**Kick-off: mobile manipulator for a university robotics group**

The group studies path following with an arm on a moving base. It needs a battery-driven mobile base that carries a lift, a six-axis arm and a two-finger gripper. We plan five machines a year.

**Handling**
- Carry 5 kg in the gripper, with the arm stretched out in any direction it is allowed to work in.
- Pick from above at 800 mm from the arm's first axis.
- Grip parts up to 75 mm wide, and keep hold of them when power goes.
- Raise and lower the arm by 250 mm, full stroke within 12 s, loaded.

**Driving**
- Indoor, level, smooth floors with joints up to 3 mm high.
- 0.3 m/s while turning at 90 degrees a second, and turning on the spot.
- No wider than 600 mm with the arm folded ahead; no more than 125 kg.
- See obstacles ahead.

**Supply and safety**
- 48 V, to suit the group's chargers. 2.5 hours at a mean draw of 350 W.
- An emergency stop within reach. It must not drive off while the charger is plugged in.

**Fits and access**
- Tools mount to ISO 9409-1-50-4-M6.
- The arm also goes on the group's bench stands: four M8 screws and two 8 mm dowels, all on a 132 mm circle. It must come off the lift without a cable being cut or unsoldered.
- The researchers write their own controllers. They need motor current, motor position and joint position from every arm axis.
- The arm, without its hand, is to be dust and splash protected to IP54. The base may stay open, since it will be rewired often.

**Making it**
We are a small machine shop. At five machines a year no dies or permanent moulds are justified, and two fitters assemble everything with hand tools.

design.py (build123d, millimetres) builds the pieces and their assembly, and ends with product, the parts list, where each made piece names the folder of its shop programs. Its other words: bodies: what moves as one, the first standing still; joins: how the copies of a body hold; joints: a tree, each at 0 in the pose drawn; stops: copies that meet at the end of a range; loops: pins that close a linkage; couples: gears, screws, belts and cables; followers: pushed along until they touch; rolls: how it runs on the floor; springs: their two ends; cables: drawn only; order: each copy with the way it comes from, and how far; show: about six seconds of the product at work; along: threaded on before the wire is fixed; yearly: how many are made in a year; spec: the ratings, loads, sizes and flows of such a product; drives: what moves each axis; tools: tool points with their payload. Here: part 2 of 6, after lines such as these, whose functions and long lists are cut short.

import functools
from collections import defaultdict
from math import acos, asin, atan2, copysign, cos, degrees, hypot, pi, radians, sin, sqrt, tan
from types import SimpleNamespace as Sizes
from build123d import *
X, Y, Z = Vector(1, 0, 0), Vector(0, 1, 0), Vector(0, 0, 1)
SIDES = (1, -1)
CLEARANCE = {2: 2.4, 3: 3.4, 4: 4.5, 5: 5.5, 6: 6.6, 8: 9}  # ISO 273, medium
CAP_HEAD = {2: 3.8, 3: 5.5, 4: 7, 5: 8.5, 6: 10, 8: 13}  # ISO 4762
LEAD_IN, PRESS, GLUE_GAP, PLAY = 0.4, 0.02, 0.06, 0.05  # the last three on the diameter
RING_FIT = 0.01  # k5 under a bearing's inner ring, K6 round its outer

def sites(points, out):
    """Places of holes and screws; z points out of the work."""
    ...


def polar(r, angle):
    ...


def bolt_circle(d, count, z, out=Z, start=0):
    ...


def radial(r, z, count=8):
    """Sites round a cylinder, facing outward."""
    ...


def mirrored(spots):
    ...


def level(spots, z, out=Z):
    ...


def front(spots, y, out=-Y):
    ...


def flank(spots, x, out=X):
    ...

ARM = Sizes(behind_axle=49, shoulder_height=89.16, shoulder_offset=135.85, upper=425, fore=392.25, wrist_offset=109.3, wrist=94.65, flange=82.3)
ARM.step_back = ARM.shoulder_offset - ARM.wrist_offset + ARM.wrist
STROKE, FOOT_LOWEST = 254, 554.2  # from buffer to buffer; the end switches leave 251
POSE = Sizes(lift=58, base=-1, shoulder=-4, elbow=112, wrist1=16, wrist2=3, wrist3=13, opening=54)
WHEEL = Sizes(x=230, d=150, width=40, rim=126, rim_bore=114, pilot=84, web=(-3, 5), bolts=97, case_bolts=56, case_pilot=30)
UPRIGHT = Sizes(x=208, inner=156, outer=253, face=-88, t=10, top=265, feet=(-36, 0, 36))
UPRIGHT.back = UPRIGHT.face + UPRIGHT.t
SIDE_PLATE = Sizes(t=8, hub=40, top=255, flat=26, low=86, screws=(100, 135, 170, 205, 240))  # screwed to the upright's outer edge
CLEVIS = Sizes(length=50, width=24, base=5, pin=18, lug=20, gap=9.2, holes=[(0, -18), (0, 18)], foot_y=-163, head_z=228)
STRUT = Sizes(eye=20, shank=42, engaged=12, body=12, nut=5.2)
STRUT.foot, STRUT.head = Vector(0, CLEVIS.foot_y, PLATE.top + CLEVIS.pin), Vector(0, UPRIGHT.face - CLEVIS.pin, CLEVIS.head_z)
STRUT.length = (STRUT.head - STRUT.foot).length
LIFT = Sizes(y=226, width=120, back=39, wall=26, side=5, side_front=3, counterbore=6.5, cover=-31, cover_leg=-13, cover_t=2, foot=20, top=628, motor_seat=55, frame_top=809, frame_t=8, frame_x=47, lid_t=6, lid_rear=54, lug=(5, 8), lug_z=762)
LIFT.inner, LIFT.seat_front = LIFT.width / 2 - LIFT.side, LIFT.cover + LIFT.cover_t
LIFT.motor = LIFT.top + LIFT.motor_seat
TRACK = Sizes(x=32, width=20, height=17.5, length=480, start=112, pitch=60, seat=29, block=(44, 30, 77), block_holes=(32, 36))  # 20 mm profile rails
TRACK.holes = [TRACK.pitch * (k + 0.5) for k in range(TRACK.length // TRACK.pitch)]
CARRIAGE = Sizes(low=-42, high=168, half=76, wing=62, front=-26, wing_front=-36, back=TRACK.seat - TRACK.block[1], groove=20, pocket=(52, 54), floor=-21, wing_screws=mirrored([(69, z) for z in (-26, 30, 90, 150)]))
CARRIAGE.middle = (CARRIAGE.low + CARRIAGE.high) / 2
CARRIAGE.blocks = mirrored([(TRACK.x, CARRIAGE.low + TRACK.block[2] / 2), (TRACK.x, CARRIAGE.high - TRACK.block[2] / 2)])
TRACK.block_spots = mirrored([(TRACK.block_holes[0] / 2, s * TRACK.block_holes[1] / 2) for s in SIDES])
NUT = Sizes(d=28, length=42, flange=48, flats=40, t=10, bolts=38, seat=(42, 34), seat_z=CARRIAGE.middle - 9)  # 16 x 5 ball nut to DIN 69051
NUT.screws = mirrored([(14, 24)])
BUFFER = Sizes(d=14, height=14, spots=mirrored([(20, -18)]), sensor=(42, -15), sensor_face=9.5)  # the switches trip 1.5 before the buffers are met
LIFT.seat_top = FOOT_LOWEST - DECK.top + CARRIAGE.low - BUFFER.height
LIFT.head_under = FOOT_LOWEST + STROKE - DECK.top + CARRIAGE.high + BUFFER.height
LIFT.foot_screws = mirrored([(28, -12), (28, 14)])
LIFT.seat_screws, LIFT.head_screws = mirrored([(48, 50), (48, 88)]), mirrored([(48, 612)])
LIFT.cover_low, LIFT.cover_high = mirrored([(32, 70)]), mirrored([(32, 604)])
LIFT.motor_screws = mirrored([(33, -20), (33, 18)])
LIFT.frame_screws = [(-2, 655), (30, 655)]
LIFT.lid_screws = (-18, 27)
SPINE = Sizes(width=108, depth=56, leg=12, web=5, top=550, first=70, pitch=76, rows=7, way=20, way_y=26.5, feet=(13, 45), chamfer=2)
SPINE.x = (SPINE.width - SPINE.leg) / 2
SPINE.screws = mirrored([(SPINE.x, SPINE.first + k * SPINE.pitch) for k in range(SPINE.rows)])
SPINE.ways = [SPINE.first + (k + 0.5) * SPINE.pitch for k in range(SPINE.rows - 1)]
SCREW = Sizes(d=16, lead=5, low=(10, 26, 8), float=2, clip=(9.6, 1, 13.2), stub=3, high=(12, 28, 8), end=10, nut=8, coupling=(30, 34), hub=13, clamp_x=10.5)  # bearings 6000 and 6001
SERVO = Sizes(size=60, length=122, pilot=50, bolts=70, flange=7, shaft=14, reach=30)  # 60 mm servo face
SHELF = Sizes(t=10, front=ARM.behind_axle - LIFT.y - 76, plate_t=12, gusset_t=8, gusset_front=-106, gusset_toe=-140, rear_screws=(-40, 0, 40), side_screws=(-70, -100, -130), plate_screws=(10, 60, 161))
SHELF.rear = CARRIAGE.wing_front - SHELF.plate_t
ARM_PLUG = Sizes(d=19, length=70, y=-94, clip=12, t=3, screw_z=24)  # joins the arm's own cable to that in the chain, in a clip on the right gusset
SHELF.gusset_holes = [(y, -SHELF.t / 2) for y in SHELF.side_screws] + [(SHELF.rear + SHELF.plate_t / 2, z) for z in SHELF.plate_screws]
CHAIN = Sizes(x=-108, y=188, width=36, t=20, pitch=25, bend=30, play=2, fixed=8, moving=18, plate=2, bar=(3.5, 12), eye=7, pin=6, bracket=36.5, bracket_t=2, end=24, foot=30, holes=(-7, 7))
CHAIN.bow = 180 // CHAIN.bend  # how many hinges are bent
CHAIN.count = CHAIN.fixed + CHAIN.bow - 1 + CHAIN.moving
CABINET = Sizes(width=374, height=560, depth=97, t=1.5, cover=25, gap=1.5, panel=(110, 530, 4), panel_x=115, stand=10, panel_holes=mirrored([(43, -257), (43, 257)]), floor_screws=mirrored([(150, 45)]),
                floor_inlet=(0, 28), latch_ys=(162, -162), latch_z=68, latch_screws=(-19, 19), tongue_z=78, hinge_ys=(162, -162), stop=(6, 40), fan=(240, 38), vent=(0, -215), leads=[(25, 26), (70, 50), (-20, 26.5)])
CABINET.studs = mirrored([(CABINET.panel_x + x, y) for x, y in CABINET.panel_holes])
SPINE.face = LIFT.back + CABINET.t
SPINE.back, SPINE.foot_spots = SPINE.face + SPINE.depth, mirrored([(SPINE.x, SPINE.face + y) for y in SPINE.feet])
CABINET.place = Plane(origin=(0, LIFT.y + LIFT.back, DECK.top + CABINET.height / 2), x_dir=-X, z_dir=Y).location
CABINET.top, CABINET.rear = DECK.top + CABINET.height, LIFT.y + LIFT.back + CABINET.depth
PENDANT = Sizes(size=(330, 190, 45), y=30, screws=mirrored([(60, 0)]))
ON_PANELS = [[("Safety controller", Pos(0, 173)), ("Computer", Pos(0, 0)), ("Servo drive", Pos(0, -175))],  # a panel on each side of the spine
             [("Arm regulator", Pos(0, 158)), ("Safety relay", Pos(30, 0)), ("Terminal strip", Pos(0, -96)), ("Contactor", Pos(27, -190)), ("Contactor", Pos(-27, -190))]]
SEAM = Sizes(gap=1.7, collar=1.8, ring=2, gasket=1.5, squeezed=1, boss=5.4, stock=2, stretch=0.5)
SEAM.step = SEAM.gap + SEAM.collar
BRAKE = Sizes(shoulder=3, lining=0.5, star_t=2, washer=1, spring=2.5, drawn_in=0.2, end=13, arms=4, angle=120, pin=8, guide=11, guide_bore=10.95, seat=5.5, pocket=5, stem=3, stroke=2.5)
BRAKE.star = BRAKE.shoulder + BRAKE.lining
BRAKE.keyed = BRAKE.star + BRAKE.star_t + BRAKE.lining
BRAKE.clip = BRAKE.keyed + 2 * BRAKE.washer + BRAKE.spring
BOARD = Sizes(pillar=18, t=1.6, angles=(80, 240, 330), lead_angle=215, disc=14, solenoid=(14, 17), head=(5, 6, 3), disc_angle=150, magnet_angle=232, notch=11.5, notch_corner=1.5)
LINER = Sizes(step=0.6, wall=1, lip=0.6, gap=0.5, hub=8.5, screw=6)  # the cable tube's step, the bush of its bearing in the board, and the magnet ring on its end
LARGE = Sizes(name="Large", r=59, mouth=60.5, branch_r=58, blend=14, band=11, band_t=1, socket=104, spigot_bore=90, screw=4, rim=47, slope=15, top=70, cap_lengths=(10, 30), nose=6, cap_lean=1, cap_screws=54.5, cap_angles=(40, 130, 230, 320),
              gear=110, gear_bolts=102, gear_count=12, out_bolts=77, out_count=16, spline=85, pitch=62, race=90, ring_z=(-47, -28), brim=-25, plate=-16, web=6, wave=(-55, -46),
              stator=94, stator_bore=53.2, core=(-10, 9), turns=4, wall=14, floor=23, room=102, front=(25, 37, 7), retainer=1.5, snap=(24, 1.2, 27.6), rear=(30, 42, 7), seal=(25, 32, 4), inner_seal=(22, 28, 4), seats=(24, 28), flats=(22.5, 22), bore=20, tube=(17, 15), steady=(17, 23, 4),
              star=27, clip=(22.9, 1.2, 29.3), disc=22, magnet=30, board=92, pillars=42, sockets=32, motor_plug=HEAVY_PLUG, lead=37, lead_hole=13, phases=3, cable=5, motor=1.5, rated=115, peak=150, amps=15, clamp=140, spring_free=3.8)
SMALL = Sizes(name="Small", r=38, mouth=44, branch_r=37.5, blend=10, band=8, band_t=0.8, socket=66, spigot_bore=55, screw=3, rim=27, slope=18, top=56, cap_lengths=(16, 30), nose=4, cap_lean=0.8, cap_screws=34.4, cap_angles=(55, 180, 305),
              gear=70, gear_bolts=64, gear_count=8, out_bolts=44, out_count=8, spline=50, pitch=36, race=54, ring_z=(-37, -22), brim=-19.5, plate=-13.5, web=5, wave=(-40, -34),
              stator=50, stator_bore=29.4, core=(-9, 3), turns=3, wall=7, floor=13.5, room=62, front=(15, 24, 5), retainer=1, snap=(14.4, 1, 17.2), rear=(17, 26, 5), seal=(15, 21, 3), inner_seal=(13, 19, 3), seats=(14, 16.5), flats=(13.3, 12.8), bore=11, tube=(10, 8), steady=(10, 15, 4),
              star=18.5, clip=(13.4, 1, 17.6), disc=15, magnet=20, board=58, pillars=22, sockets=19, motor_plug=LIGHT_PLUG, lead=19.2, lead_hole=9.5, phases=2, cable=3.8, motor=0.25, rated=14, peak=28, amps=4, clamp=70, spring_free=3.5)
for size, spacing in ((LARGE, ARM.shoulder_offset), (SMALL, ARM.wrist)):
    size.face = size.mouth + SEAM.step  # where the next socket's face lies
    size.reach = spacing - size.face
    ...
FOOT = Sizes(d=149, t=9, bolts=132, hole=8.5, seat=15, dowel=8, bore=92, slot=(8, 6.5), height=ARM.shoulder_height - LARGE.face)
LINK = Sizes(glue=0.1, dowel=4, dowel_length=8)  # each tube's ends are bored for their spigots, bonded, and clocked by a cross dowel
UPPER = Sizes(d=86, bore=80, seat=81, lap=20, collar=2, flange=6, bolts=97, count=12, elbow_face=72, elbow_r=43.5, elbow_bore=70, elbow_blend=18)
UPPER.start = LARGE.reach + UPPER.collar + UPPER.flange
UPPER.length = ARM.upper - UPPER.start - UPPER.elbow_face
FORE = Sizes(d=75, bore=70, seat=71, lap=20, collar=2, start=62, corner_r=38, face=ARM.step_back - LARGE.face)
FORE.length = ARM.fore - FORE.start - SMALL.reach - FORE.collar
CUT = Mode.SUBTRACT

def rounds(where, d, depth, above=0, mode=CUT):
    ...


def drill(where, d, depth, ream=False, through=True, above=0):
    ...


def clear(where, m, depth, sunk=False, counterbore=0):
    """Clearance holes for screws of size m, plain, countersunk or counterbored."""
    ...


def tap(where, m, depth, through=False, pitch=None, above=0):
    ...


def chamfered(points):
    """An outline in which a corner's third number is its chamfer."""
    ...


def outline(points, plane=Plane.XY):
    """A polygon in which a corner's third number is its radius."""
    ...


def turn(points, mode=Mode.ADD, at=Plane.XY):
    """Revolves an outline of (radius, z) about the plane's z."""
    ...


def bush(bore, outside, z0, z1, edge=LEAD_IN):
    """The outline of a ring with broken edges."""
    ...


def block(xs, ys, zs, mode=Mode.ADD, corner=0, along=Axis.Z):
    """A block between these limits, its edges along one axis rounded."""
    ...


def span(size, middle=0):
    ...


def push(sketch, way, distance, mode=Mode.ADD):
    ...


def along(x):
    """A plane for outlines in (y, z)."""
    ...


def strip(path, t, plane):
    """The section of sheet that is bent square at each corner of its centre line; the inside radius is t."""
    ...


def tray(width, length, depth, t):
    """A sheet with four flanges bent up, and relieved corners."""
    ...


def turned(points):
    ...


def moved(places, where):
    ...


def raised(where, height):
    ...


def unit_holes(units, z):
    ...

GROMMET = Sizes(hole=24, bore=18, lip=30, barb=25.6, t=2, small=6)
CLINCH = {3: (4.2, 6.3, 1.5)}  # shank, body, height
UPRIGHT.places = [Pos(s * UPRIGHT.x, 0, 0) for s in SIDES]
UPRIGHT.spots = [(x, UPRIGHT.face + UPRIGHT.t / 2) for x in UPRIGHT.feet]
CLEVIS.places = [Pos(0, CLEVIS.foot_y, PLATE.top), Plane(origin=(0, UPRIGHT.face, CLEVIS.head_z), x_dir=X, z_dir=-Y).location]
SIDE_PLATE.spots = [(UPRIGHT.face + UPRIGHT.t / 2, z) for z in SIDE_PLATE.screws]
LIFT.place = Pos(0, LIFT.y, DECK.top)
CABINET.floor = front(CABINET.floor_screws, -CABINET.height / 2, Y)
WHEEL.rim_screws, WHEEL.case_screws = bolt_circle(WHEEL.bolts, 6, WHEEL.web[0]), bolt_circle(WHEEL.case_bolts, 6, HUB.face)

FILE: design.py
def make_side_plate():
    axle, nose = Vector(0, WHEEL.d / 2), UPRIGHT.face
    corner = Vector(nose + SIDE_PLATE.flat, SIDE_PLATE.top)
    touch = degrees(atan2(*tuple(corner - axle)[1::-1]) - acos(SIDE_PLATE.hub / (corner - axle).length))
    rim = [axle + Vector(polar(SIDE_PLATE.hub, a)) for a in (touch, -90, 180)]
    with BuildPart() as part:
        with BuildSketch(along(-SIDE_PLATE.t / 2)):
            with BuildLine():
                Polyline(rim[2], (-SIDE_PLATE.hub, SIDE_PLATE.low), (nose, SIDE_PLATE.low), (nose, SIDE_PLATE.top), corner, rim[0])
                ThreePointArc(*rim)
            make_face()
        extrude(amount=SIDE_PLATE.t, dir=X)
        rounds(flank([(0, axle.Y)], SIDE_PLATE.t / 2), WHEEL.case_pilot, SIDE_PLATE.t)
        clear(flank(SIDE_PLATE.spots, SIDE_PLATE.t / 2), 5, SIDE_PLATE.t)
        clear(moved([Pos(0, 0, axle.Y) * Rot(0, 90, 0)], bolt_circle(WHEEL.case_bolts, 6, SIDE_PLATE.t / 2)), 6, SIDE_PLATE.t)
    return part.part


def make_strut_clevis():
    with BuildPart() as part:
        block(span(CLEVIS.width), span(CLEVIS.length), (0, CLEVIS.base), corner=3)
        block(span(CLEVIS.width), span(CLEVIS.lug), (CLEVIS.base, CLEVIS.pin + 8))
        block(span(CLEVIS.gap), span(CLEVIS.lug), (CLEVIS.base, CLEVIS.pin + 8), CUT)
        clear(level(CLEVIS.holes, CLEVIS.base), 5, CLEVIS.base)
        drill(flank([(0, CLEVIS.pin)], CLEVIS.width / 2), 6.1, CLEVIS.width / 2 - CLEVIS.gap / 2)
        tap(flank([(0, CLEVIS.pin)], -CLEVIS.width / 2, -X), 6, CLEVIS.width / 2 - CLEVIS.gap / 2, through=True)
    return part.part


def make_rod_end():
    with BuildPart() as part:
        turn([(0, 5), (4.4, 5), (4.4, 17), (5.5, 20), (5.5, STRUT.shank - 8), (3, STRUT.shank - 8), (3, STRUT.shank + STRUT.engaged, 0.5), (0, STRUT.shank + STRUT.engaged)])
        turn(bush(6.05, STRUT.eye, *span(CLEVIS.gap - 0.2), 1), at=along(0))
    return part.part


STRUT.ends = level([(0, 0)], STRUT.shank, -Z) + level([(0, 0)], STRUT.length - STRUT.shank)


def make_turnbuckle():
    with BuildPart() as part:
        with BuildSketch(Plane.XY.offset(STRUT.shank)):
            RegularPolygon(STRUT.body / 2, 6, major_radius=False)
        extrude(amount=STRUT.length - 2 * STRUT.shank)
        tap(STRUT.ends, 6, 20)
    return part.part


# ================================================================ Lift
TRACK.grooves = [((s * (TRACK.x - TRACK.width / 2), s * (TRACK.x + TRACK.width / 2 + 0.5)), (LIFT.wall, TRACK.seat)) for s in SIDES]  # each rail lies against its groove's inner edge


def make_column():
    half, inner = LIFT.width / 2, LIFT.inner
    side = [(half, LIFT.back), (half, LIFT.side_front), (inner, LIFT.side_front), (inner, LIFT.wall)]
    with BuildPart() as part:
        push(outline(side + [(-x, y) for x, y in side[::-1]], Plane.XY.offset(LIFT.foot)), Z, LIFT.top - LIFT.foot)
        for limits in TRACK.grooves:
            block(*limits, (LIFT.foot, LIFT.top), CUT)
        tap(front(mirrored([(TRACK.x, TRACK.start + z) for z in TRACK.holes]), TRACK.seat), 5, LIFT.back - TRACK.seat, through=True)
        clear(front(LIFT.seat_screws + LIFT.head_screws, LIFT.back, Y), 6, LIFT.back - LIFT.wall, counterbore=LIFT.counterbore)  # their play lets each bearing seat find the nut's axis
        tap(front(SPINE.screws, LIFT.back, Y), 6, LIFT.back - LIFT.wall, through=True)
    return part.part


SPINE.channel = (span(SPINE.width - 2 * SPINE.leg), (SPINE.face - 5, SPINE.back - SPINE.web), (-30, SPINE.top + 30))


def make_column_spine():
    """Its toe is bevelled for the bend between the cabinet's wall and floor; cables pass through its legs."""
    side = chamfered([(SPINE.face, CABINET.t, SPINE.chamfer), (SPINE.back, CABINET.t), (SPINE.back, SPINE.top), (SPINE.face, SPINE.top)])
    with BuildPart() as part:
        push(outline(side, along(-SPINE.width / 2)), X, SPINE.width)
        block(*SPINE.channel, CUT)
        clear(front(SPINE.screws, SPINE.back, Y), 6, SPINE.depth)
        tap(level(SPINE.foot_spots, CABINET.t, -Z), 6, 15)
        for s in SIDES:
            drill(flank([(SPINE.face + SPINE.way_y, z) for z in SPINE.ways], s * SPINE.width / 2, X * s), SPINE.way, SPINE.leg)
    return part.part


def make_column_cover():
    edge, face = (LIFT.width - LIFT.cover_t) / 2, LIFT.cover + LIFT.cover_t / 2
    with BuildPart() as part:
        push(strip([(-edge, LIFT.cover_leg), (-edge, face), (edge, face), (edge, LIFT.cover_leg)], LIFT.cover_t, Plane.XY.offset(LIFT.foot + 0.5)), Z, LIFT.top - LIFT.foot - 1)
        clear(front(LIFT.cover_low + LIFT.cover_high, LIFT.cover), 4, LIFT.cover_t)
    return part.part


def make_column_foot():
    with BuildPart() as part:
        block(span(LIFT.width + 6), (LIFT.cover - 3, LIFT.back - 0.5), (0, LIFT.foot), corner=10)
        clear(level(LIFT.foot_screws, LIFT.foot), 8, LIFT.foot)
        drill(level([BUFFER.sensor], LIFT.foot), 10, LIFT.foot)
    return part.part


def bearing_seat(z0, z1, back_screws, cover_screws):
    with BuildPart() as part:
        block(span(2 * LIFT.inner - 0.4), (LIFT.seat_front, LIFT.wall), (z0, z1), corner=3)
        tap(front(back_screws, LIFT.wall, Y), 6, 12)
        tap(front(cover_screws, LIFT.seat_front), 4, 8)
    return part.part


# The screw hangs in its head bearings. Its foot bearing is clipped to it and slides in this seat, with room above and below.
SCREW.foot_z = LIFT.seat_top - 1 - SCREW.low[2]
SCREW.foot_seat = [(SCREW.low[1] + 2 * RING_FIT, LIFT.seat_top - SCREW.foot_z + SCREW.float), (SCREW.low[1] - 4, LIFT.seat_top - SCREW.foot_z + SCREW.stub + SCREW.float + 1)]


def make_lower_seat():
    with BuildPart() as part:
        add(bearing_seat(LIFT.foot, LIFT.seat_top, LIFT.seat_screws, LIFT.cover_low))
        for d, depth in SCREW.foot_seat:
            rounds(level([(0, 0)], LIFT.seat_top), d, depth)
        tap(level(LIFT.foot_screws, LIFT.foot, -Z), 8, 17)
        tap(level(BUFFER.spots, LIFT.seat_top), 4, 9)
        drill(level([BUFFER.sensor], LIFT.foot, -Z), 10, LIFT.seat_top - LIFT.foot - 24, through=False)
        tap(level([BUFFER.sensor], LIFT.seat_top), 8, 24, through=True, pitch=1)
    return part.part


def make_upper_seat():
    _, outside, width = SCREW.high
    with BuildPart() as part:
        add(bearing_seat(LIFT.head_under, LIFT.top, LIFT.head_screws, LIFT.cover_high))
        rounds(level([(0, 0)], LIFT.top), outside, 2 * width)
        rounds(level([(0, 0)], LIFT.top), outside - 4, LIFT.top - LIFT.head_under)
        tap(level(LIFT.motor_screws, LIFT.top), 5, 12)
        tap(level(BUFFER.spots, LIFT.head_under, -Z), 4, 9)
        tap(level([BUFFER.sensor], LIFT.head_under, -Z), 8, LIFT.top - LIFT.head_under, through=True, pitch=1)
    return part.part


SERVO.screws = bolt_circle(SERVO.bolts, 4, 0, start=45)


def make_motor_seat():
    top = level([(0, 0)], LIFT.motor)
    with BuildPart() as part:
        block(span(2 * LIFT.frame_x), (LIFT.cover, LIFT.back), (LIFT.top, LIFT.motor), corner=2)
        rounds(top, SERVO.pilot, 4)
        rounds(top, SCREW.coupling[0] + 10, LIFT.motor_seat - 5)
        rounds(top, SCREW.high[1] - 4, LIFT.motor_seat)
        clear(level(LIFT.motor_screws, LIFT.motor), 5, LIFT.motor_seat, counterbore=15)
        tap(raised(SERVO.screws, LIFT.motor), 5, 12)
        drill(level([BUFFER.sensor], LIFT.motor), 6, LIFT.motor_seat)
        drill(front([(x, SCREW.coupling_z + z) for x, z in SCREW.clamps], LIFT.back, Y), 8, LIFT.back - SCREW.clamp_x)  # a key reaches each of the coupling's clamp screws
        for s in SIDES:
            tap(flank(LIFT.frame_screws, s * LIFT.frame_x, X * s), 5, 10)
    return part.part


def make_frame_side():
    with BuildPart() as part:
        block(span(LIFT.frame_t), (LIFT.cover, LIFT.back), (LIFT.top, LIFT.frame_top))
        for z in (LIFT.lug_z, LIFT.frame_top - LIFT.lug[1] / 2):
            block(span(LIFT.frame_t), (LIFT.back, LIFT.back + LIFT.lug[0]), span(LIFT.lug[1], z))
        clear(flank(LIFT.frame_screws, LIFT.frame_t / 2), 5, LIFT.frame_t)
        tap(level([(0, y) for y in LIFT.lid_screws], LIFT.frame_top), 4, 12)
        tap(front([(0, CAMERA.z)], LIFT.cover), 3, 6)
    return part.part


LIFT.lid_spots = mirrored([(LIFT.frame_x + LIFT.frame_t / 2, y) for y in LIFT.lid_screws])
SERVO.outlet = (8, 22)


def make_frame_lid():
    with BuildPart() as part:
        block(span(2 * (LIFT.frame_x + LIFT.frame_t) + 3), (LIFT.cover, LIFT.lid_rear), (0, LIFT.lid_t), corner=2)
        block(span(22, SERVO.outlet[0]), (SERVO.outlet[1] - 10, LIFT.lid_rear + 20), (0, LIFT.lid_t), CUT, 8)
        clear(level(LIFT.lid_spots, LIFT.lid_t), 4, LIFT.lid_t, sunk=True)
    return part.part


# The camera's bracket is screwed to the front of the motor's frame; its upper half leans forward, so that the camera looks down
CAMERA = Sizes(size=(90, 25, 25), z=LIFT.frame_top - 96, t=2, width=114, foot=7, bend=9, lean=37, middle=22.5, tilt=30)
CAMERA.place, CAMERA.back = Pos(0, LIFT.cover, CAMERA.z), Pos(0, 0, CAMERA.bend) * Rot(90 + CAMERA.tilt, 0, 0)
CAMERA.seat, CAMERA.taps = CAMERA.back * Pos(0, CAMERA.middle, CAMERA.t), level(mirrored([(22.5, 0)]), 0, -Z)
CAMERA.feet = front(mirrored([(LIFT.frame_x + LIFT.frame_t / 2, 0)]), -CAMERA.t)
CAMERA.screws = raised(moved([CAMERA.seat], CAMERA.taps), CAMERA.t)


def make_camera_bracket():
    t, bend = CAMERA.t, CAMERA.bend
    tips = [(CAMERA.back * Pos(0, CAMERA.lean, z)).position for z in (0, t)]
    side = [(0, -CAMERA.foot), (0, bend, 2 * t), *[(p.Y, p.Z) for p in tips], (-t, bend - t * tan(radians(CAMERA.tilt / 2)), t), (-t, -CAMERA.foot)]
    with BuildPart() as part:
        push(outline(side, along(-CAMERA.width / 2)), X, CAMERA.width)
        clear(CAMERA.feet + CAMERA.screws, 3, t)
    return part.part


def make_depth_camera():
    """It looks along z."""
    width, height, depth = CAMERA.size
    with BuildPart() as part:
        block(span(width), span(height), (0, depth), corner=8)
        rounds(level([(x, 0) for x in (-30, -10, 10, 30)], depth), 9, 1)
        tap(CAMERA.taps, 3, 4)
    return part.part


def make_lift_motor():
    with BuildPart() as part:
        block(span(SERVO.size), span(SERVO.size), (0, SERVO.length), corner=4)
        for at in SERVO.screws:
            rounds([Pos(at.position * 1.12) * Pos(0, 0, SERVO.length)], 21, SERVO.length - SERVO.flange)
        turn(bush(0, SERVO.pilot - PLAY, -3, 0, 0))
        rounds(level([(0, 0)], -3, -Z), SERVO.shaft + 0.1, 70)
        block(span(30), (-SERVO.size / 2 - 1, 0), (SERVO.length - 26, SERVO.length - 6))
        clear(raised(SERVO.screws, SERVO.flange), 5, SERVO.flange)
    return part.part


def make_lift_motor_shaft():
    return turned(bush(0, SERVO.shaft, -SERVO.reach, 66))


SCREW.shoulder = LIFT.top - 2 * SCREW.high[2]
SCREW.tip = LIFT.motor - SERVO.reach - 1
SCREW.coupling_z = SCREW.tip + 0.5 - SCREW.coupling[1] / 2 + 2
SCREW.clamps = [(SCREW.clamp_x, z) for z in (SCREW.hub / 2, SCREW.coupling[1] - SCREW.hub / 2)]


def make_ball_screw():
    low, r, journal, (groove, t, _) = SCREW.foot_z + SCREW.low[2], SCREW.d / 2, (SCREW.low[0] + RING_FIT) / 2, SCREW.clip
    clip = [(journal, SCREW.foot_z - t - 0.1), (groove / 2, SCREW.foot_z - t - 0.1), (groove / 2, SCREW.foot_z), (journal, SCREW.foot_z)]
    return turned([(0, SCREW.foot_z - SCREW.stub), (journal, SCREW.foot_z - SCREW.stub, 0.5), *clip, (journal, low), (r, low, 0.6), (r, SCREW.shoulder, 0.3), (SCREW.high[0] / 2, SCREW.shoulder),
                   (SCREW.high[0] / 2, LIFT.top + SCREW.nut + 1, 0.5), (SCREW.end / 2, LIFT.top + SCREW.nut + 1), (SCREW.end / 2, SCREW.tip, 0.5), (0, SCREW.tip)])


NUT.bolt_sites = bolt_circle(NUT.bolts, 4, 0, -Z, 45)


def make_ball_nut():
    with BuildPart() as part:
        turn([(SCREW.d / 2 + 0.05, -NUT.t), (NUT.flange / 2, -NUT.t), (NUT.flange / 2, 0), (NUT.d / 2 - PLAY / 2, 0), (NUT.d / 2 - PLAY / 2, NUT.length - NUT.t, 1), (SCREW.d / 2 + 0.05, NUT.length - NUT.t)])
        block(span(NUT.flange), span(NUT.flats), span(2 * NUT.length), Mode.INTERSECT)
        clear(raised(NUT.bolt_sites, NUT.t), 5, NUT.t)
    return part.part


def make_nut_seat():
    width, height = NUT.seat
    with BuildPart() as part:
        block(span(width), (CARRIAGE.floor, -CARRIAGE.floor), (0, height), corner=1)
        rounds(level([(0, 0)], height), NUT.d, height)
        tap(NUT.bolt_sites, 5, 12)
        tap(front(NUT.screws, CARRIAGE.floor), 5, 9)
    return part.part


def make_lock_nut():
    return turned([(SCREW.high[0] / 2, 0), (8.4, 0), (8.4, 1), (10.5, 1, 0.5), (10.5, SCREW.nut, 0.5), (SCREW.high[0] / 2, SCREW.nut)])


def make_coupling():  # each hub is slit, and drawn shut by an M4 screw that comes with it
    d, length = SCREW.coupling
    step, heads = SCREW.tip + 0.5 - SCREW.coupling_z, front(SCREW.clamps, 8, Y)
    grooves = [p for z in (SCREW.hub, length - SCREW.hub - 2) for p in ((d / 2, z), (d / 2 - 3, z), (d / 2 - 3, z + 2), (d / 2, z + 2))]
    with BuildPart() as part:
        turn([(SCREW.end / 2, 0), (d / 2, 0, 1), *grooves, (d / 2, length, 1), (SERVO.shaft / 2, length), (SERVO.shaft / 2, step), (SCREW.end / 2, step)])
        for _, z in SCREW.clamps:
            block((0, d), span(1), span(SCREW.hub, z), CUT)
        rounds(heads, 4, 12, mode=Mode.ADD)
        rounds(heads, CAP_HEAD[4] + 0.4, 0, above=d)
        rounds(heads, 3, 2)
    return part.part


TRACK.sites = front([(0, z) for z in TRACK.holes], -TRACK.height)
TRACK.block_sites = front(TRACK.block_spots, -TRACK.block[1])


def rail_section(play):
    half, top = TRACK.width / 2 + play, -TRACK.height - play
    side = [(half, 0), (half, -6), (half - 2, -8), (half - 2, -11), (half, -13), (half, top)]
    return side + [(-x, y) for x, y in side[::-1]]


def make_lift_rail():
    with BuildPart() as part:
        push(outline(rail_section(0)), Z, TRACK.length)
        clear(TRACK.sites, 5, TRACK.height, counterbore=8.5)
    return part.part


def make_rail_block():
    width, height, length = TRACK.block
    with BuildPart() as part:
        block(span(width), (-height, -4.6), span(length), corner=1)
        push(outline(rail_section(0.03), Plane.XY.offset(-length / 2)), Z, length, CUT)
        tap(TRACK.block_sites, 5, 7)
    return part.part


CARRIAGE.block_screws = front([(x + u, z + v) for x, z in CARRIAGE.blocks for u, v in TRACK.block_spots], CARRIAGE.front)
CARRIAGE.nut_screws = front([(x, NUT.seat_z + z) for x, z in NUT.screws], CARRIAGE.front)


def make_carriage():
    zs = (CARRIAGE.low, CARRIAGE.high)
    with BuildPart() as part:
        block(span(2 * CARRIAGE.half), (CARRIAGE.wing_front, CARRIAGE.back), zs)
        block(span(2 * CARRIAGE.wing), (CARRIAGE.wing_front, CARRIAGE.front), zs, CUT)
        for s in SIDES:  # the cover's legs run in these slots
            block((s * LIFT.inner, s * CARRIAGE.wing), (CARRIAGE.front, LIFT.cover_leg + 1), zs, CUT)
        block(span(CARRIAGE.groove), (-CARRIAGE.groove / 2, CARRIAGE.back), zs, CUT)
        block(span(CARRIAGE.pocket[0]), (CARRIAGE.floor, CARRIAGE.back), span(CARRIAGE.pocket[1], CARRIAGE.middle), CUT, 3.5, Axis.Y)
        clear(CARRIAGE.block_screws, 5, CARRIAGE.back - CARRIAGE.front, counterbore=10)
        clear(CARRIAGE.nut_screws, 5, CARRIAGE.floor - CARRIAGE.front, sunk=True)
        tap(front(CARRIAGE.wing_screws, CARRIAGE.wing_front), 6, 15)
    return part.part


def make_buffer():
    return turned([(0, -7), (2, -7, 0.4), (2, 0), (BUFFER.d / 2, 0), (BUFFER.d / 2 - 1, BUFFER.height, 1), (0, BUFFER.height)])


def make_end_switch():
    return turned(bush(0, 8, -17, BUFFER.sensor_face))


SHELF.axis = Pos(0, ARM.behind_axle - LIFT.y, 0)
FOOT.screws, FOOT.dowels = bolt_circle(FOOT.bolts, 4, 0, start=45), bolt_circle(FOOT.bolts, 2, 0, start=90)
SHELF.rear_spots = [(x, -SHELF.t / 2) for x in SHELF.rear_screws]


def make_shelf():
    with BuildPart() as part:
        block(span(2 * CARRIAGE.half), (SHELF.front, SHELF.rear), (-SHELF.t, 0))
        tap(moved([SHELF.axis], FOOT.screws), 8, SHELF.t, through=True)
        drill(moved([SHELF.axis], FOOT.dowels), FOOT.dowel - PRESS, SHELF.t, ream=True)
        tap(front(SHELF.rear_spots, SHELF.rear, Y), 5, 15)
        for s in SIDES:
            tap(flank(SHELF.gusset_holes[:3], s * CARRIAGE.half, X * s), 5, 10)
    return part.part


def make_back_plate():
    with BuildPart() as part:
        block(span(2 * CARRIAGE.half), (SHELF.rear, CARRIAGE.wing_front), (CARRIAGE.low, CARRIAGE.high))
        clear(front(CARRIAGE.wing_screws, SHELF.rear), 6, SHELF.plate_t)
        clear(front(SHELF.rear_spots, CARRIAGE.wing_front, Y), 5, SHELF.plate_t, sunk=True)
        for s in SIDES:
            tap(flank(SHELF.gusset_holes[3:], s * CARRIAGE.half, X * s), 5, 10)
    return part.part


CHAIN.face = CHAIN.y - LIFT.y - CHAIN.t / 2  # the moving run's front, on the carriage
CHAIN.bracket_z = CABINET.top + CHAIN.end - (CHAIN.moving - CHAIN.fixed) * CHAIN.pitch - FOOT_LOWEST - POSE.lift
CHAIN.on_gusset = [(CHAIN.face - CHAIN.foot, CHAIN.bracket_z + z) for z in CHAIN.holes]


def make_gusset():
    rear, toe = CARRIAGE.wing_front, SHELF.gusset_toe
    with BuildPart() as part:
        edge = [(rear, CARRIAGE.low), (rear, CARRIAGE.high), (SHELF.gusset_front, CARRIAGE.high, 4), (SHELF.gusset_front, 2, 6), (toe, 2, 2), (toe, -SHELF.t - 4, 2), (rear - 24, CARRIAGE.low)]
        push(outline(edge, along(-SHELF.gusset_t / 2)), X, SHELF.gusset_t)
        clear(flank(SHELF.gusset_holes, SHELF.gusset_t / 2), 5, SHELF.gusset_t)
        tap(flank(CHAIN.on_gusset + [(ARM_PLUG.y, FOOT.cable_z + ARM_PLUG.screw_z)], SHELF.gusset_t / 2), 4, SHELF.gusset_t, through=True)
    return part.part


CHAIN.foot_screws = level([(x, CHAIN.foot) for x in CHAIN.holes], CHAIN.bracket_t)
CHAIN.end_screws = [front(spots, CHAIN.bracket_t, Y) for spots in ([(0, CHAIN.end + z) for z in CHAIN.holes], [(x, CHAIN.end) for x in CHAIN.holes])]  # at the moving and at the fixed end
CHAIN.fixed_y = CHAIN.y + CHAIN.pitch / tan(radians(CHAIN.bend / 2))
CHAIN.brackets = [Plane(origin=(CHAIN.x + CHAIN.end, LIFT.y + CHAIN.face, FOOT_LOWEST + POSE.lift + CHAIN.bracket_z), x_dir=-Z, z_dir=-X).location,
                  Pos(CHAIN.x, CHAIN.fixed_y + CHAIN.t / 2, CABINET.top)]
CHAIN.taps = front([(x, CHAIN.pitch / 2) for x in CHAIN.holes], CHAIN.t / 2, Y)


def chain_bends(lift):
    """The angle at each hinge, from the fixed end on; the bow rises half as far as the carriage."""
    first = CHAIN.fixed + lift / (2 * CHAIN.pitch)
    return [CHAIN.bend * max(min(k + 1, first + CHAIN.bow) - max(k, first), 0) for k in range(1, CHAIN.count)]


CHAIN.places = [Pos(CHAIN.x, CHAIN.fixed_y, CABINET.top + CHAIN.end - CHAIN.pitch / 2)]
for angle in chain_bends(0):
    CHAIN.places.append(CHAIN.places[-1] * Pos(0, 0, CHAIN.pitch) * Rot(angle, 0, 0))


def make_chain_bracket():
    t = CHAIN.bracket_t
    with BuildPart() as part:
        push(strip([(CHAIN.bracket, t / 2), (t / 2, t / 2), (t / 2, CHAIN.bracket)], t, along(-CHAIN.width / 2)), X, CHAIN.width)
        clear(sum(CHAIN.end_screws, CHAIN.foot_screws), 4, t)
    return part.part


def make_chain_link():
    """Its pins snap into the next link's eyes; its shoulders let it bend toward -y only."""
    half, inside = CHAIN.t / 2, CHAIN.width / 2 - 2 * CHAIN.plate
    with BuildPart() as part:
        for s in SIDES:
            for x, own, far, back in ((inside + CHAIN.plate, 0, CHAIN.pitch, -1), (inside, CHAIN.pitch, 0, 1)):
                straight, bent = (far + back * half * tan(radians(a)) for a in (CHAIN.play, CHAIN.bend + CHAIN.play))
                with BuildSketch(along(s * x)) as side:
                    Polygon(*[(-half, own), (half, own), (half, straight), (0, far), (-half, bent)][::-back], align=None)
                    with Locations((0, own)):
                        Circle(CHAIN.eye)
                    with Locations((0, far)):
                        Circle(CHAIN.eye + 0.1, mode=CUT)
                push(side.sketch, X * s, CHAIN.plate)
            rounds(flank([(0, 0)], s * CHAIN.width / 2, X * s), CHAIN.pin + 0.1, CHAIN.plate)
            rounds(flank([(0, CHAIN.pitch)], s * CHAIN.width / 2, X * s), CHAIN.pin, CHAIN.plate, mode=Mode.ADD)
            block(span(2 * inside), (s * half, s * (half - CHAIN.bar[0])), span(CHAIN.bar[1], CHAIN.pitch / 2))
    return part.part


def make_chain_end_link():
    with BuildPart() as part:
        add(make_chain_link())
        tap(CHAIN.taps, 4, CHAIN.bar[0], through=True)
    return part.part


# ================================================================ Cabinet
CABINET.latches = [Plane(origin=(-CABINET.width / 2, y, CABINET.latch_z), x_dir=Z, z_dir=-X).location for y in CABINET.latch_ys]
CABINET.latch_sites = level([(-5, y) for y in CABINET.latch_screws], 0)
CABINET.button = Plane(origin=(-CABINET.width / 2, *CABINET.stop), x_dir=Y, z_dir=-X).location
CABINET.spine = moved([CABINET.place.inverse() * LIFT.place], front(SPINE.screws, SPINE.face, Y) + level(SPINE.foot_spots, CABINET.t))
CABINET.inlets = front([CABINET.floor_inlet], CABINET.t - CABINET.height / 2) + front(CABINET.leads, CABINET.height / 2 - CABINET.t, Y)
COVER = Pos(0, 0, CABINET.depth) * Rot(0, 180, 0)
LATCH = Sizes(size=(28, 52, 13), base=3, tongue=(3, 14, 6), x=CABINET.tongue_z - CABINET.latch_z, grip=22, bar=2, stroke=5)
HINGE = Sizes(length=40, middle=14, t=3, knuckle=4, pin=4, leaves=(46, 29), screws=(-12, 12), edge=8, buffer=flank([(PENDANT.y, 56)], CABINET.width / 2), opens=203.5)
HINGE.places = [Pos(CABINET.width / 2 + HINGE.knuckle, y, CABINET.depth + HINGE.knuckle) for y in CABINET.hinge_ys]
HINGE.on_wall = flank([(y, HINGE.edge - HINGE.leaves[0]) for y in HINGE.screws], -HINGE.knuckle)
HINGE.on_cover = level([(HINGE.edge - HINGE.leaves[1], y) for y in HINGE.screws], -HINGE.knuckle)
FAN = Sizes(size=60, t=15, screws=mirrored([(25, -25), (25, 25)]), plane=Plane(origin=(CABINET.width / 2 - CABINET.t, *CABINET.fan), x_dir=Z, z_dir=-X))
STANDOFF = Sizes(hole=7.1, thread=8.5)  # blind and flush, so that the front stays plain
STANDOFF.stops = flank([(y, CABINET.depth - CABINET.cover - STANDOFF.hole / 2 - PRESS) for y in CABINET.latch_ys], -CABINET.width / 2)  # the cover shuts on these two
STOP_HOLE = 22.3  # IEC 60947-5-1


def tongue_slots(places):
    with Locations(*moved(places, [Pos(LATCH.x, 0, 0)])):
        Box(LATCH.tongue[0] + 0.4, LATCH.tongue[1] + 2, 2 * LATCH.tongue[2], mode=CUT)


def make_cabinet():
    t, local = CABINET.t, [CABINET.place.inverse()]
    with BuildPart() as part:
        tray(CABINET.width, CABINET.height, CABINET.depth, t)
        tongue_slots(CABINET.latches)
        rounds([CABINET.button], STOP_HOLE, t)
        rounds(raised(CABINET.inlets, t), GROMMET.hole, t)
        with Locations(local[0] * Pos(CHAIN.x, CHAIN.fixed_y, CABINET.top)):
            Box(CHAIN.width - 8, CHAIN.t - 6, 4 * t, mode=CUT)
        with BuildSketch(FAN.plane):
            with GridLocations(0, 8, 1, 6):
                SlotOverall(38, 4)
        extrude(amount=-t, mode=CUT)
        drill(level(CABINET.studs, t) + raised(STANDOFF.stops, t), STANDOFF.hole, t)
        clear(raised(CABINET.floor, t), 5, t)
        clear(CABINET.spine, 6, t)
        drill(moved(CABINET.latches, CABINET.latch_sites) + moved(HINGE.places, HINGE.on_wall), CLINCH[3][0], t)
        clear(moved(local, moved(CHAIN.brackets[1:], raised(CHAIN.foot_screws, -CHAIN.bracket_t))) + moved([FAN.plane.location], level(FAN.screws, 0)) + HINGE.buffer, 4, t)
    return part.part


def make_cabinet_cover():
    t, less = CABINET.t, 2 * (CABINET.t + CABINET.gap)
    with BuildPart() as part:
        tray(CABINET.width - less, CABINET.height - less, CABINET.cover, t)
        tongue_slots(moved([COVER.inverse()], CABINET.latches))
        with BuildSketch():
            with Locations(CABINET.vent):
                with GridLocations(70, 8, 3, 5):
                    SlotOverall(60, 4)
        extrude(amount=t, mode=CUT)
        drill(moved([COVER.inverse()], moved(HINGE.places, HINGE.on_cover)), CLINCH[3][0], t)
        clear(level([(x, PENDANT.y + y) for x, y in PENDANT.screws], t), 4, t)
    return part.part


def make_wall_leaf():
    """The hinge's fixed half, with the pin."""
    r, leaf = HINGE.knuckle, (-HINGE.knuckle, HINGE.t - HINGE.knuckle)
    with BuildPart() as part:
        rounds(front([(0, 0)], -HINGE.length / 2), 2 * r, HINGE.length, mode=Mode.ADD)
        block(leaf, span(HINGE.length), (-HINGE.leaves[0], 0))
        block(span(6 * r), span(HINGE.middle + 0.2), (-r - 0.3, 3 * r), CUT)
        rounds(front([(0, 0)], -HINGE.length / 2), HINGE.pin, HINGE.length, mode=Mode.ADD)
        clear(raised(HINGE.on_wall, HINGE.t), 3, HINGE.t)
    return part.part


def make_cover_leaf():
    r, leaf = HINGE.knuckle, (-HINGE.knuckle, HINGE.t - HINGE.knuckle)
    with BuildPart() as part:
        rounds(front([(0, 0)], -HINGE.middle / 2), 2 * r, HINGE.middle, mode=Mode.ADD)
        block((-HINGE.leaves[1], 0), span(HINGE.middle), leaf)
        block((-HINGE.leaves[1], -r - 0.3), span(HINGE.length), leaf)
        rounds(front([(0, 0)], -HINGE.middle / 2), HINGE.pin + 0.1, HINGE.middle)
        clear(raised(HINGE.on_cover, HINGE.t), 3, HINGE.t)
    return part.part

def make_mounting_panel():  # tapped for the units of either side
    width, height, t = CABINET.panel
    with BuildPart() as part:
        block(span(width), span(height), (0, t), corner=5)
        clear(level(CABINET.panel_holes, t), 4, t)
        tap(list({tuple(point(at)): at for at in unit_holes(sum(ON_PANELS, []), t)}.values()), 4, t, through=True)
    return part.part


def make_panel_standoff():
    r = STANDOFF.hole / 2 + PRESS
    return turned([(0, 0), (r, 0), (r, CABINET.stand), (2, CABINET.stand), (2, CABINET.stand - STANDOFF.thread), (0, CABINET.stand - STANDOFF.thread)])


def make_latch():
    length, width, height = LATCH.size
    with BuildPart() as part:
        block(span(length), span(width), (0, LATCH.base), corner=3)
        block((0, length / 2), span(width - 4), (LATCH.base, height), corner=3, along=Axis.Y)
        block((0, LATCH.x + LATCH.tongue[0] / 2 + 0.1), span(LATCH.grip + 0.2), (LATCH.base, LATCH.base + LATCH.bar + LATCH.stroke), CUT)
        block(span(LATCH.tongue[0] + 0.2, LATCH.x), span(LATCH.tongue[1] + 0.2), (0, LATCH.base), CUT)
        clear(raised(CABINET.latch_sites, LATCH.base), 3, LATCH.base)
    return part.part


def make_latch_bolt():  # the latch's own spring, inside it, shuts it
    length, _, height = LATCH.size
    with BuildPart() as part:
        block((2 - length / 2, -0.2), span(LATCH.grip), (LATCH.base, height - 4), corner=2)
        block((-3, LATCH.x + LATCH.tongue[0] / 2), span(LATCH.grip), (LATCH.base, LATCH.base + LATCH.bar))
        block(span(LATCH.tongue[0], LATCH.x), span(LATCH.tongue[1]), (-LATCH.tongue[2], LATCH.base))
    return part.part


STOP_PLATE = Sizes(length=112, width=34, t=1, offset=35)


def make_stop_plate():
    with BuildPart() as part:
        with BuildSketch():
            with Locations((STOP_PLATE.offset, 0)):
                SlotOverall(STOP_PLATE.length, STOP_PLATE.width)
            Circle(STOP_HOLE / 2, mode=CUT)
        extrude(amount=STOP_PLATE.t)
    return part.part


def make_stop_button():
    with BuildPart() as part:
        turn([(0, -16), (11, -16, 0.5), (11, 0), (14, 0), (14, 6, 1), (9, 6), (9, 10), (16, 10), (16, 22), (0, 22)])
        fillet(part.edges().filter_by(GeomType.CIRCLE).group_by(Axis.Z)[-1], 8)
    return part.part


def make_stop_contacts():
    return turned([(11, 0), (15, 0), (15, -42, 2), (0, -42), (0, -16), (11, -16)])


def make_fan():
    with BuildPart() as part:
        block(span(FAN.size), span(FAN.size), (0, FAN.t), corner=4)
        rounds(level([(0, 0)], FAN.t), FAN.size - 4, FAN.t)
        rounds(level([(0, 0)], FAN.t - 1), 24, FAN.t - 2, mode=Mode.ADD)
        with Locations(*[Rot(0, 0, 360 * k / 7) * Pos(20, 0, FAN.t / 2) * Rot(35, 0, 0) for k in range(7)]):
            Box(18, 14, 1)
        tap(level(FAN.screws, 0, -Z), 4, FAN.t, through=True)
    return part.part


def make_pendant():
    width, height, depth = PENDANT.size
    with BuildPart() as part:
        block(span(width), span(height), (0, depth), corner=22)
        fillet(part.faces().sort_by(Axis.Z)[-1].edges(), 8)
        block(span(width - 100, 20), span(height - 40), (depth - 2, depth), CUT, 4)
        rounds(level([(38 - width / 2, 45)], depth + 12), 30, 12, mode=Mode.ADD)
        tap(level(PENDANT.screws, 0, -Z), 4, 9)
    return part.part


# ================================================================ Arm
BRANCH = Plane(origin=(0, 0, 0), x_dir=-Z, z_dir=X)


def rim_plane(j, lift=0):
    """The slanted face that the cap sits on."""
    return Plane(origin=(0, 0, j.rim + lift), x_dir=(cos(radians(j.slope)), 0, sin(radians(j.slope))), z_dir=(-sin(radians(j.slope)), 0, cos(radians(j.slope))))


def cap_sites(j):
    """Where each cap screw enters the housing, and its length."""
    spots = [polar(j.cap_screws, a) for a in j.cap_angles]
    return [(sites([(x, y, j.rim + x * tan(radians(j.slope)))], Z)[0], j.cap_lengths[x < 0]) for x, y in spots]


def socket_screws(j, face):
    return radial(j.seat_r - 0.2, face - j.band / 2)


def socket(j, face, at=Plane.XY):
    """Cuts the bore for an output flange, the band's seat and the screw holes; the socket opens toward the plane's z."""
    depth = face - j.band - 0.5
    turn([(0, depth), (j.socket / 2, depth), (j.socket / 2, face - LEAD_IN), (j.socket / 2 + LEAD_IN, face), (j.seat_r, face), (j.seat_r, face - j.band), (j.r + 20, face - j.band), (j.r + 20, face + 60), (0, face + 60)], CUT, at)
    clear(moved([at.location], socket_screws(j, face)), j.screw, j.seat_r - j.socket / 2 + 0.5, sunk=True)


def spigot(j, face):
    """The outline, from the outside in, of the ring that enters a socket lying under z = face."""
    return [(j.socket / 2 - PLAY / 2, face), (j.socket / 2 - PLAY / 2, face - j.band, 0.6), (j.spigot_bore / 2, face - j.band, LEAD_IN)]


def spigot_holes(j, face):
    tap(radial(j.socket / 2, face - j.band / 2), j.screw, (j.socket - j.spigot_bore) / 2 + 0.3, through=True)


@functools.cache
def tee(r, branch_r, blend):
    """The cast skin of a housing, before its three ends are cut."""
    with BuildPart() as part:
        Cylinder(r, 3.4 * r, rotation=(0, 0, 180))
        with BuildSketch(BRANCH):
            Circle(branch_r)
        extrude(amount=1.8 * r)
        fillet([e for e in part.edges() if e.geom_type not in (GeomType.LINE, GeomType.CIRCLE)], blend)
    return part.part


def branch_room(j, bore, end):
    """The cored room in the branch, which wraps round the motor's barrel and opens into the room under the cap."""
    r, root = bore / 2, j.socket / 2 - SEAM.stock
    waist = min(root, r + 5)
    with BuildPart() as part:
        turn([(0, 0.52 * j.r), (0.6 * waist, 0.56 * j.r), (0.9 * waist, 0.68 * j.r), (waist, 0.88 * j.r), (r, j.r + 6), (r, end), (0, end + 2)], at=BRANCH)
        turn([(0, -2 * j.r), (j.r + 0.3, -2 * j.r), (j.r + 0.3, j.plate - 2), (j.room / 2 - 0.6, j.floor), (j.room / 2 - 2, j.floor + SEAM.stock), (0, j.floor + 2 * SEAM.stock)], CUT)
    return part.part


def barrel_bores(j):
    """From the mouth: the seats of gear, stator and rear bearing, and the room under the cap, as (diameter, z at which each ends)."""
    return [(j.gear, j.plate), (j.stator, j.core[1]), (j.stator - 2, j.wall), (j.rear[1] + 2 * RING_FIT, j.wall + j.rear[2]), (j.rear[1] - 3, j.floor), (j.room, j.top)]


def gear_sites(j, z):
    return bolt_circle(j.gear_bolts, j.gear_count, z, -Z, 180 / j.gear_count)


def housing(j, branch_r, blend, bore):
    steps, z = [(0, -j.mouth), (j.gear / 2 + LEAD_IN, -j.mouth)], LEAD_IN - j.mouth
    for d, end in barrel_bores(j):
        steps, z = steps + [(d / 2, z), (d / 2, end)], end
    with BuildPart() as part:
        add(tee(j.r, branch_r, blend))
        split(bisect_by=Plane.XY.offset(-j.mouth), keep=Keep.TOP)
        split(bisect_by=rim_plane(j), keep=Keep.BOTTOM)
        add(branch_room(j, bore, 2 * j.r), mode=CUT)
        turn(steps + [(0, j.top)], CUT)
        tap(gear_sites(j, j.plate), j.screw, 2.75 * j.screw)
        tap([at for at, _ in cap_sites(j)], 3, 8, above=1)
        tap(level(j.pillar_spots, j.floor), 3, j.floor - j.wall, through=True)
        rounds(level([j.pin], j.floor), BRAKE.guide_bore, BRAKE.seat)
        drill(level([j.pin], j.floor - BRAKE.seat), 2.5, j.floor - BRAKE.seat - j.wall)  # vents the room under the brake pin
        drill(level([j.lead_spot], j.floor), j.lead_hole, j.floor - j.wall)
    return part.part


def joint_housing(j):
    with BuildPart() as part:
        add(housing(j, j.branch_r, j.blend, j.socket - 2 * SEAM.stock))
        socket(j, j.reach, BRANCH)
    return part.part


def make_shoulder_housing():
    return joint_housing(LARGE)


def make_wrist_housing():
    return joint_housing(SMALL)


def spigot_dowel(tube, face, at=Pos()):
    drill(moved([at], flank([(0, face + tube.lap / 2)], tube.seat / 2)), LINK.dowel - PRESS, 6.5, ream=True)


def tube_spigot(tube, face, outside):
    """Cuts the spigot that a link's tube is bonded over."""
    r, end = (tube.seat - LINK.glue) / 2, face + tube.lap
    turn([(r, face), (outside, face), (outside, end + 40), (0, end + 40), (0, end), (r - 0.6, end), (r, end - 0.6)], CUT, BRANCH)
    spigot_dowel(tube, face, BRANCH.location)


def make_elbow_housing():
    with BuildPart() as part:
        add(housing(LARGE, UPPER.elbow_r, UPPER.elbow_blend, UPPER.elbow_bore))
        tube_spigot(UPPER, UPPER.elbow_face, UPPER.d)
    return part.part


def corner_body(first, last, beyond):
    """A bend that narrows from the elbow's socket to the forearm's tube; first and last are its walls there."""
    top, circles = FORE.face - LARGE.band, []
    for k in range(5):
        angle = 90 * k / 4
        inner, outer = (Vector(FORE.start - (FORE.start + s * LARGE.branch_r) * cos(radians(angle)), 0, top - (top + s * FORE.corner_r) * sin(radians(angle))) for s in (-1, 1))
        wall = first + (last - first) * k / 4 - (2.5 * sin(radians(2 * angle)) if first else 0)
        with BuildSketch(Plane(origin=(inner + outer) / 2, x_dir=inner - outer, z_dir=(inner - outer).cross(-Y))) as ring:
            Circle((inner - outer).length / 2 - wall)
        circles.append(ring.sketch)
    with BuildPart() as part:
        loft(circles)
        extrude(circles[0], LARGE.band + beyond, dir=Z)
        extrude(circles[-1], FORE.lap + beyond, dir=X)
    return part.part


CORNER_WALLS = (LARGE.branch_r - LARGE.socket / 2 + SEAM.stock, FORE.corner_r - FORE.bore / 2 + 4)


def make_elbow_corner():
    with BuildPart() as part:
        add(corner_body(0, 0, SEAM.stock))
        add(corner_body(*CORNER_WALLS, 2 * SEAM.stock), mode=CUT)
        tube_spigot(FORE, FORE.start, FORE.corner_r + 1)
        socket(LARGE, FORE.face)
    return part.part


CAP_ROWS = [(0, 0), (0.2, 0.5), (0.4, 1.2), (0.6, 2.1), (0.78, 3.4), (0.91, 5.6), (0.98, 9), (1, 13)]  # share of the height, and how far the wall has drawn in
CAP_WALL, CAP_BEAD = 2.5, (1.2, 3)


def cap_section(j, wall, share, inset):
    rim, slope, inset = j.rim + SEAM.squeezed - bool(wall), tan(radians(j.slope)) * (1 - share), inset * j.cap_lean
    back, nose = j.r + 0.5 - wall - inset, j.r + 0.5 - wall - inset + (0 if wall else j.nose + 0.25 * inset)
    x = (nose - back) / 2
    with BuildSketch(Plane(origin=(x, 0, rim + (j.top - wall - rim) * share + slope * x), x_dir=(1, 0, slope), z_dir=(-slope, 0, 1))) as section:
        Ellipse((nose + back) / 2 * hypot(1, slope), back + 0.3 * x * (share < 0.9), rotation=180)
    return section.sketch


def cap_body(j, wall):
    with BuildPart() as part:
        loft([cap_section(j, wall, *row) for row in CAP_ROWS])
    return part.part


def cap(j):
    seats = [at * Pos(0, 0, length - 6) for at, length in cap_sites(j)]
    with BuildPart() as room:
        add(cap_body(j, CAP_WALL))
        rounds(raised(seats, 30), 10, 70)
    with BuildPart() as part:
        extrude(cap_section(j, 0, 0, -CAP_BEAD[0]), CAP_BEAD[1])
        fillet(part.edges().sort_by(Axis(rim_plane(j).origin, rim_plane(j).z_dir))[-1], CAP_BEAD[0] / 2)
        add(cap_body(j, 0))
        add(room.part, mode=CUT)
        rounds([at * Pos(0, 0, 2.5) for at, _ in cap_sites(j)], SEAM.boss, 5, mode=Mode.ADD)  # feet that set the gasket's squeeze
        split(bisect_by=rim_plane(j), keep=Keep.TOP)
        rounds(seats, CLEARANCE[3], 30)
        rounds(seats, CAP_HEAD[3] + 1.3, 0, above=30)
    return part.part


def make_large_cap():
    return cap(LARGE)


def make_small_cap():
    return cap(SMALL)


def gasket(j):
    stretch = 1 / cos(radians(j.slope))
    with BuildPart() as part:
        with BuildSketch():
            Ellipse((j.r + 0.5) * stretch, j.r + 0.5)
            Ellipse((j.room / 2 - 1) * stretch, j.room / 2 - 1, mode=CUT)
            with Locations(*[(at.position.X * stretch, at.position.Y) for at, _ in cap_sites(j)]):
                Circle(SEAM.boss / 2 + 0.3, mode=CUT)
        extrude(amount=SEAM.gasket)
    return part.part


def make_large_gasket():
    return gasket(LARGE)


def make_small_gasket():
    return gasket(SMALL)


def out_sites(j, z):
    return bolt_circle(j.out_bolts, j.out_count, z, -Z)


def output_flange(j):
    web, pilot, collar, bore = j.output - j.web, j.output + 2, -j.mouth - SEAM.gap, (j.tube[0] - LINER.step + GLUE_GAP) / 2
    seal, boss = j.inner_seal[1] / 2, j.inner_seal_z + j.inner_seal[2]
    with BuildPart() as part:
        turn([(bore, web, LEAD_IN), (bore, j.inner_seal_z, 0.1), (seal, j.inner_seal_z), (seal, boss, LEAD_IN), (seal + 2.5, boss, 0.2), (seal + 2.5, pilot), (j.pitch / 2 - PLAY / 2, pilot, LEAD_IN),
              (j.pitch / 2 - PLAY / 2, j.output), (j.socket / 2, j.output, LEAD_IN), (j.socket / 2, collar), (j.r, collar, 0.2), (j.r, -j.face, 0.2), *spigot(j, -j.face), (j.spigot_bore / 2, web)])
        clear(out_sites(j, web), j.screw, j.web)
        spigot_holes(j, -j.face)
    return part.part


def make_large_output_flange():
    return output_flange(LARGE)


def make_small_output_flange():
    return output_flange(SMALL)


def slide_ring(j):
    """Felt, drawn as it is squeezed into the gap."""
    with BuildPart() as part:
        with BuildSketch():
            Circle(j.r - 0.2)
            Circle(j.socket / 2 + 0.3, mode=CUT)
        extrude(amount=SEAM.gap)
    return part.part


def make_large_slide_ring():
    return slide_ring(LARGE)


def make_small_slide_ring():
    return slide_ring(SMALL)


def seal_z(j):
    return j.front_z - 2 - j.seal[2]


def bearing_retainer(j):
    """The gear's screws clamp it between front plate and housing; it shuts the front bearing's outer ring in its seat."""
    with BuildPart() as part:
        with BuildSketch():
            Circle(j.gear / 2 - 0.3)
            Circle(j.front[1] / 2 - 0.17 * (j.front[1] - j.front[0]), mode=CUT)
        extrude(amount=j.retainer)
        clear(gear_sites(j, 0), j.screw, j.retainer)
    return part.part


def make_large_bearing_retainer():
    return bearing_retainer(LARGE)


def make_small_bearing_retainer():
    return bearing_retainer(SMALL)


def front_plate(j):
    boss, foot, lip, bore = j.front[1] / 2 + 3, seal_z(j) - 1, j.front[0] / 2 + 1, (j.front[1] - RING_FIT) / 2
    with BuildPart() as part:
        turn([(lip, foot, 0.2), (boss, foot, LEAD_IN), (boss, j.brim), (j.gear / 2 - PLAY / 2, j.brim, LEAD_IN), (j.gear / 2 - PLAY / 2, j.retainer_z, 0.6), (bore, j.retainer_z, 0.3),
              (bore, j.front_z), (j.seal[1] / 2, j.front_z, 0.2), (j.seal[1] / 2, seal_z(j)), (lip, seal_z(j))])
        clear(gear_sites(j, j.brim), j.screw, j.retainer_z - j.brim)
    return part.part


def make_large_front_plate():
    return front_plate(LARGE)


def make_small_front_plate():
    return front_plate(SMALL)


def shaft_flats(j):
    """The two flats that drive the wave generator, and the two that drive the brake's washers."""
    reaches = ((j.inner_seal_z, j.wave[1]), (j.floor + BRAKE.keyed - 0.4, j.floor + BOARD.disc))
    return [[((s * flats / 2, s * j.r), span(2 * j.r), zs) for s in SIDES] for flats, zs in zip(j.flats, reaches)]


def shaft_journals(j):
    """The ground seats of the inner seal and of both bearings, as diameter, start and end."""
    return [(j.inner_seal[0], j.inner_seal_z + 0.5, j.wave[0]), (j.front[0] + RING_FIT, j.wave[1], j.retainer_z), (j.rear[0] + RING_FIT, j.rear_z, j.rear_z + j.rear[2])]


def clip_groove(j):
    """DIN 471: its diameter, start and end."""
    d, t, _ = j.clip
    return d, j.floor + BRAKE.clip - 0.1, j.floor + BRAKE.clip + t


def snap_groove(j):
    """For the ring that holds the front bearing against its shoulder."""
    d, t, _ = j.snap
    return d, j.front_z - t - 0.1, j.front_z


def motor_shaft(j):
    wave, rotor = ((d - GLUE_GAP) / 2 for d in j.seats)
    (nose, tip, _), (front_seat, *_), (rear_seat, _, collar_z) = shaft_journals(j)
    shoulder, end = j.floor + BRAKE.shoulder, j.floor + BRAKE.end
    with BuildPart() as part:
        turn([(j.bore / 2, tip, 0.3), (nose / 2, tip, 0.2), (nose / 2, j.wave[0]), (wave, j.wave[0] + 1), (wave, j.wave[1]), (front_seat / 2, j.wave[1], 0.2), (front_seat / 2, j.retainer_z), (rotor, j.retainer_z, 0.2),
              (rotor, j.rear_z), (rear_seat / 2, j.rear_z), (rear_seat / 2, collar_z), (j.collar / 2, collar_z, 0.2), (j.collar / 2, shoulder, 0.2), (wave, shoulder), (wave, end, 0.3), (j.bore / 2, end, 0.3)])
        for groove, *zs in (clip_groove(j), snap_groove(j)):
            turn(bush(groove, j.collar, *zs, 0), CUT)
        for limits in sum(shaft_flats(j), []):
            block(*limits, CUT)
    return part.part


def make_large_motor_shaft():
    return motor_shaft(LARGE)


def make_small_motor_shaft():
    return motor_shaft(SMALL)


def cable_tube(j):
    """Ground outside. It lines the hollow shaft and the flange, runs in a ball bearing in the board, and turns the magnet ring with the output."""
    (r, bore), (z0, z1), step = (d / 2 for d in j.tube), j.tube_z, (j.tube[0] - LINER.step) / 2
    return turned([(bore, z0, 0.3), (step, z0, 0.2), (step, j.inner_seal_z), (r, j.inner_seal_z), (r, z1, 0.3), (bore, z1, 0.3)])


def make_large_cable_tube():
    return cable_tube(LARGE)


def make_small_cable_tube():
    return cable_tube(SMALL)


def tube_bush(j):
    """The seat of the cable tube's bearing, bonded in the board; the board finds the tube's axis before its screws are tightened."""
    _, outside, width = j.steady
    seat, lip, r, low = (outside - RING_FIT) / 2, outside / 2 - 0.8, (j.bush - GLUE_GAP) / 2, -width - LINER.lip
    return turned([(lip, low), (r + LINER.wall, low, 0.2), (r + LINER.wall, -BOARD.t), (r, -BOARD.t), (r, 0, 0.3), (seat, 0, 0.2), (seat, -width), (lip, -width)])


def make_large_tube_bush():
    return tube_bush(LARGE)


def make_small_tube_bush():
    return tube_bush(SMALL)


def star_wheel(j):
    with BuildPart() as part:
        with BuildSketch():
            Circle(j.star - 5)
            with PolarLocations(j.star - 4.2, BRAKE.arms, start_angle=BRAKE.angle + 180 / BRAKE.arms):
                RectangleRounded(8, 4.5, 1)
            Circle(j.seats[0] / 2 + 0.1, mode=CUT)
        extrude(amount=BRAKE.star_t)
    return part.part


def make_large_star_wheel():
    return star_wheel(LARGE)


def make_small_star_wheel():
    return star_wheel(SMALL)


def brake_washer(j):
    with BuildPart() as part:
        with BuildSketch() as keyway:
            Circle(j.seats[0] / 2 + 0.1)
            Rectangle(j.flats[1] + 0.2, j.collar, mode=Mode.INTERSECT)
        turn(bush(0, j.collar, 0, BRAKE.washer, 0))
        push(keyway.sketch, Z, BRAKE.washer, CUT)
    return part.part


def make_large_brake_washer():
    return brake_washer(LARGE)


def make_small_brake_washer():
    return brake_washer(SMALL)


BRAKE.top = BOARD.pillar + BOARD.t + 1.5
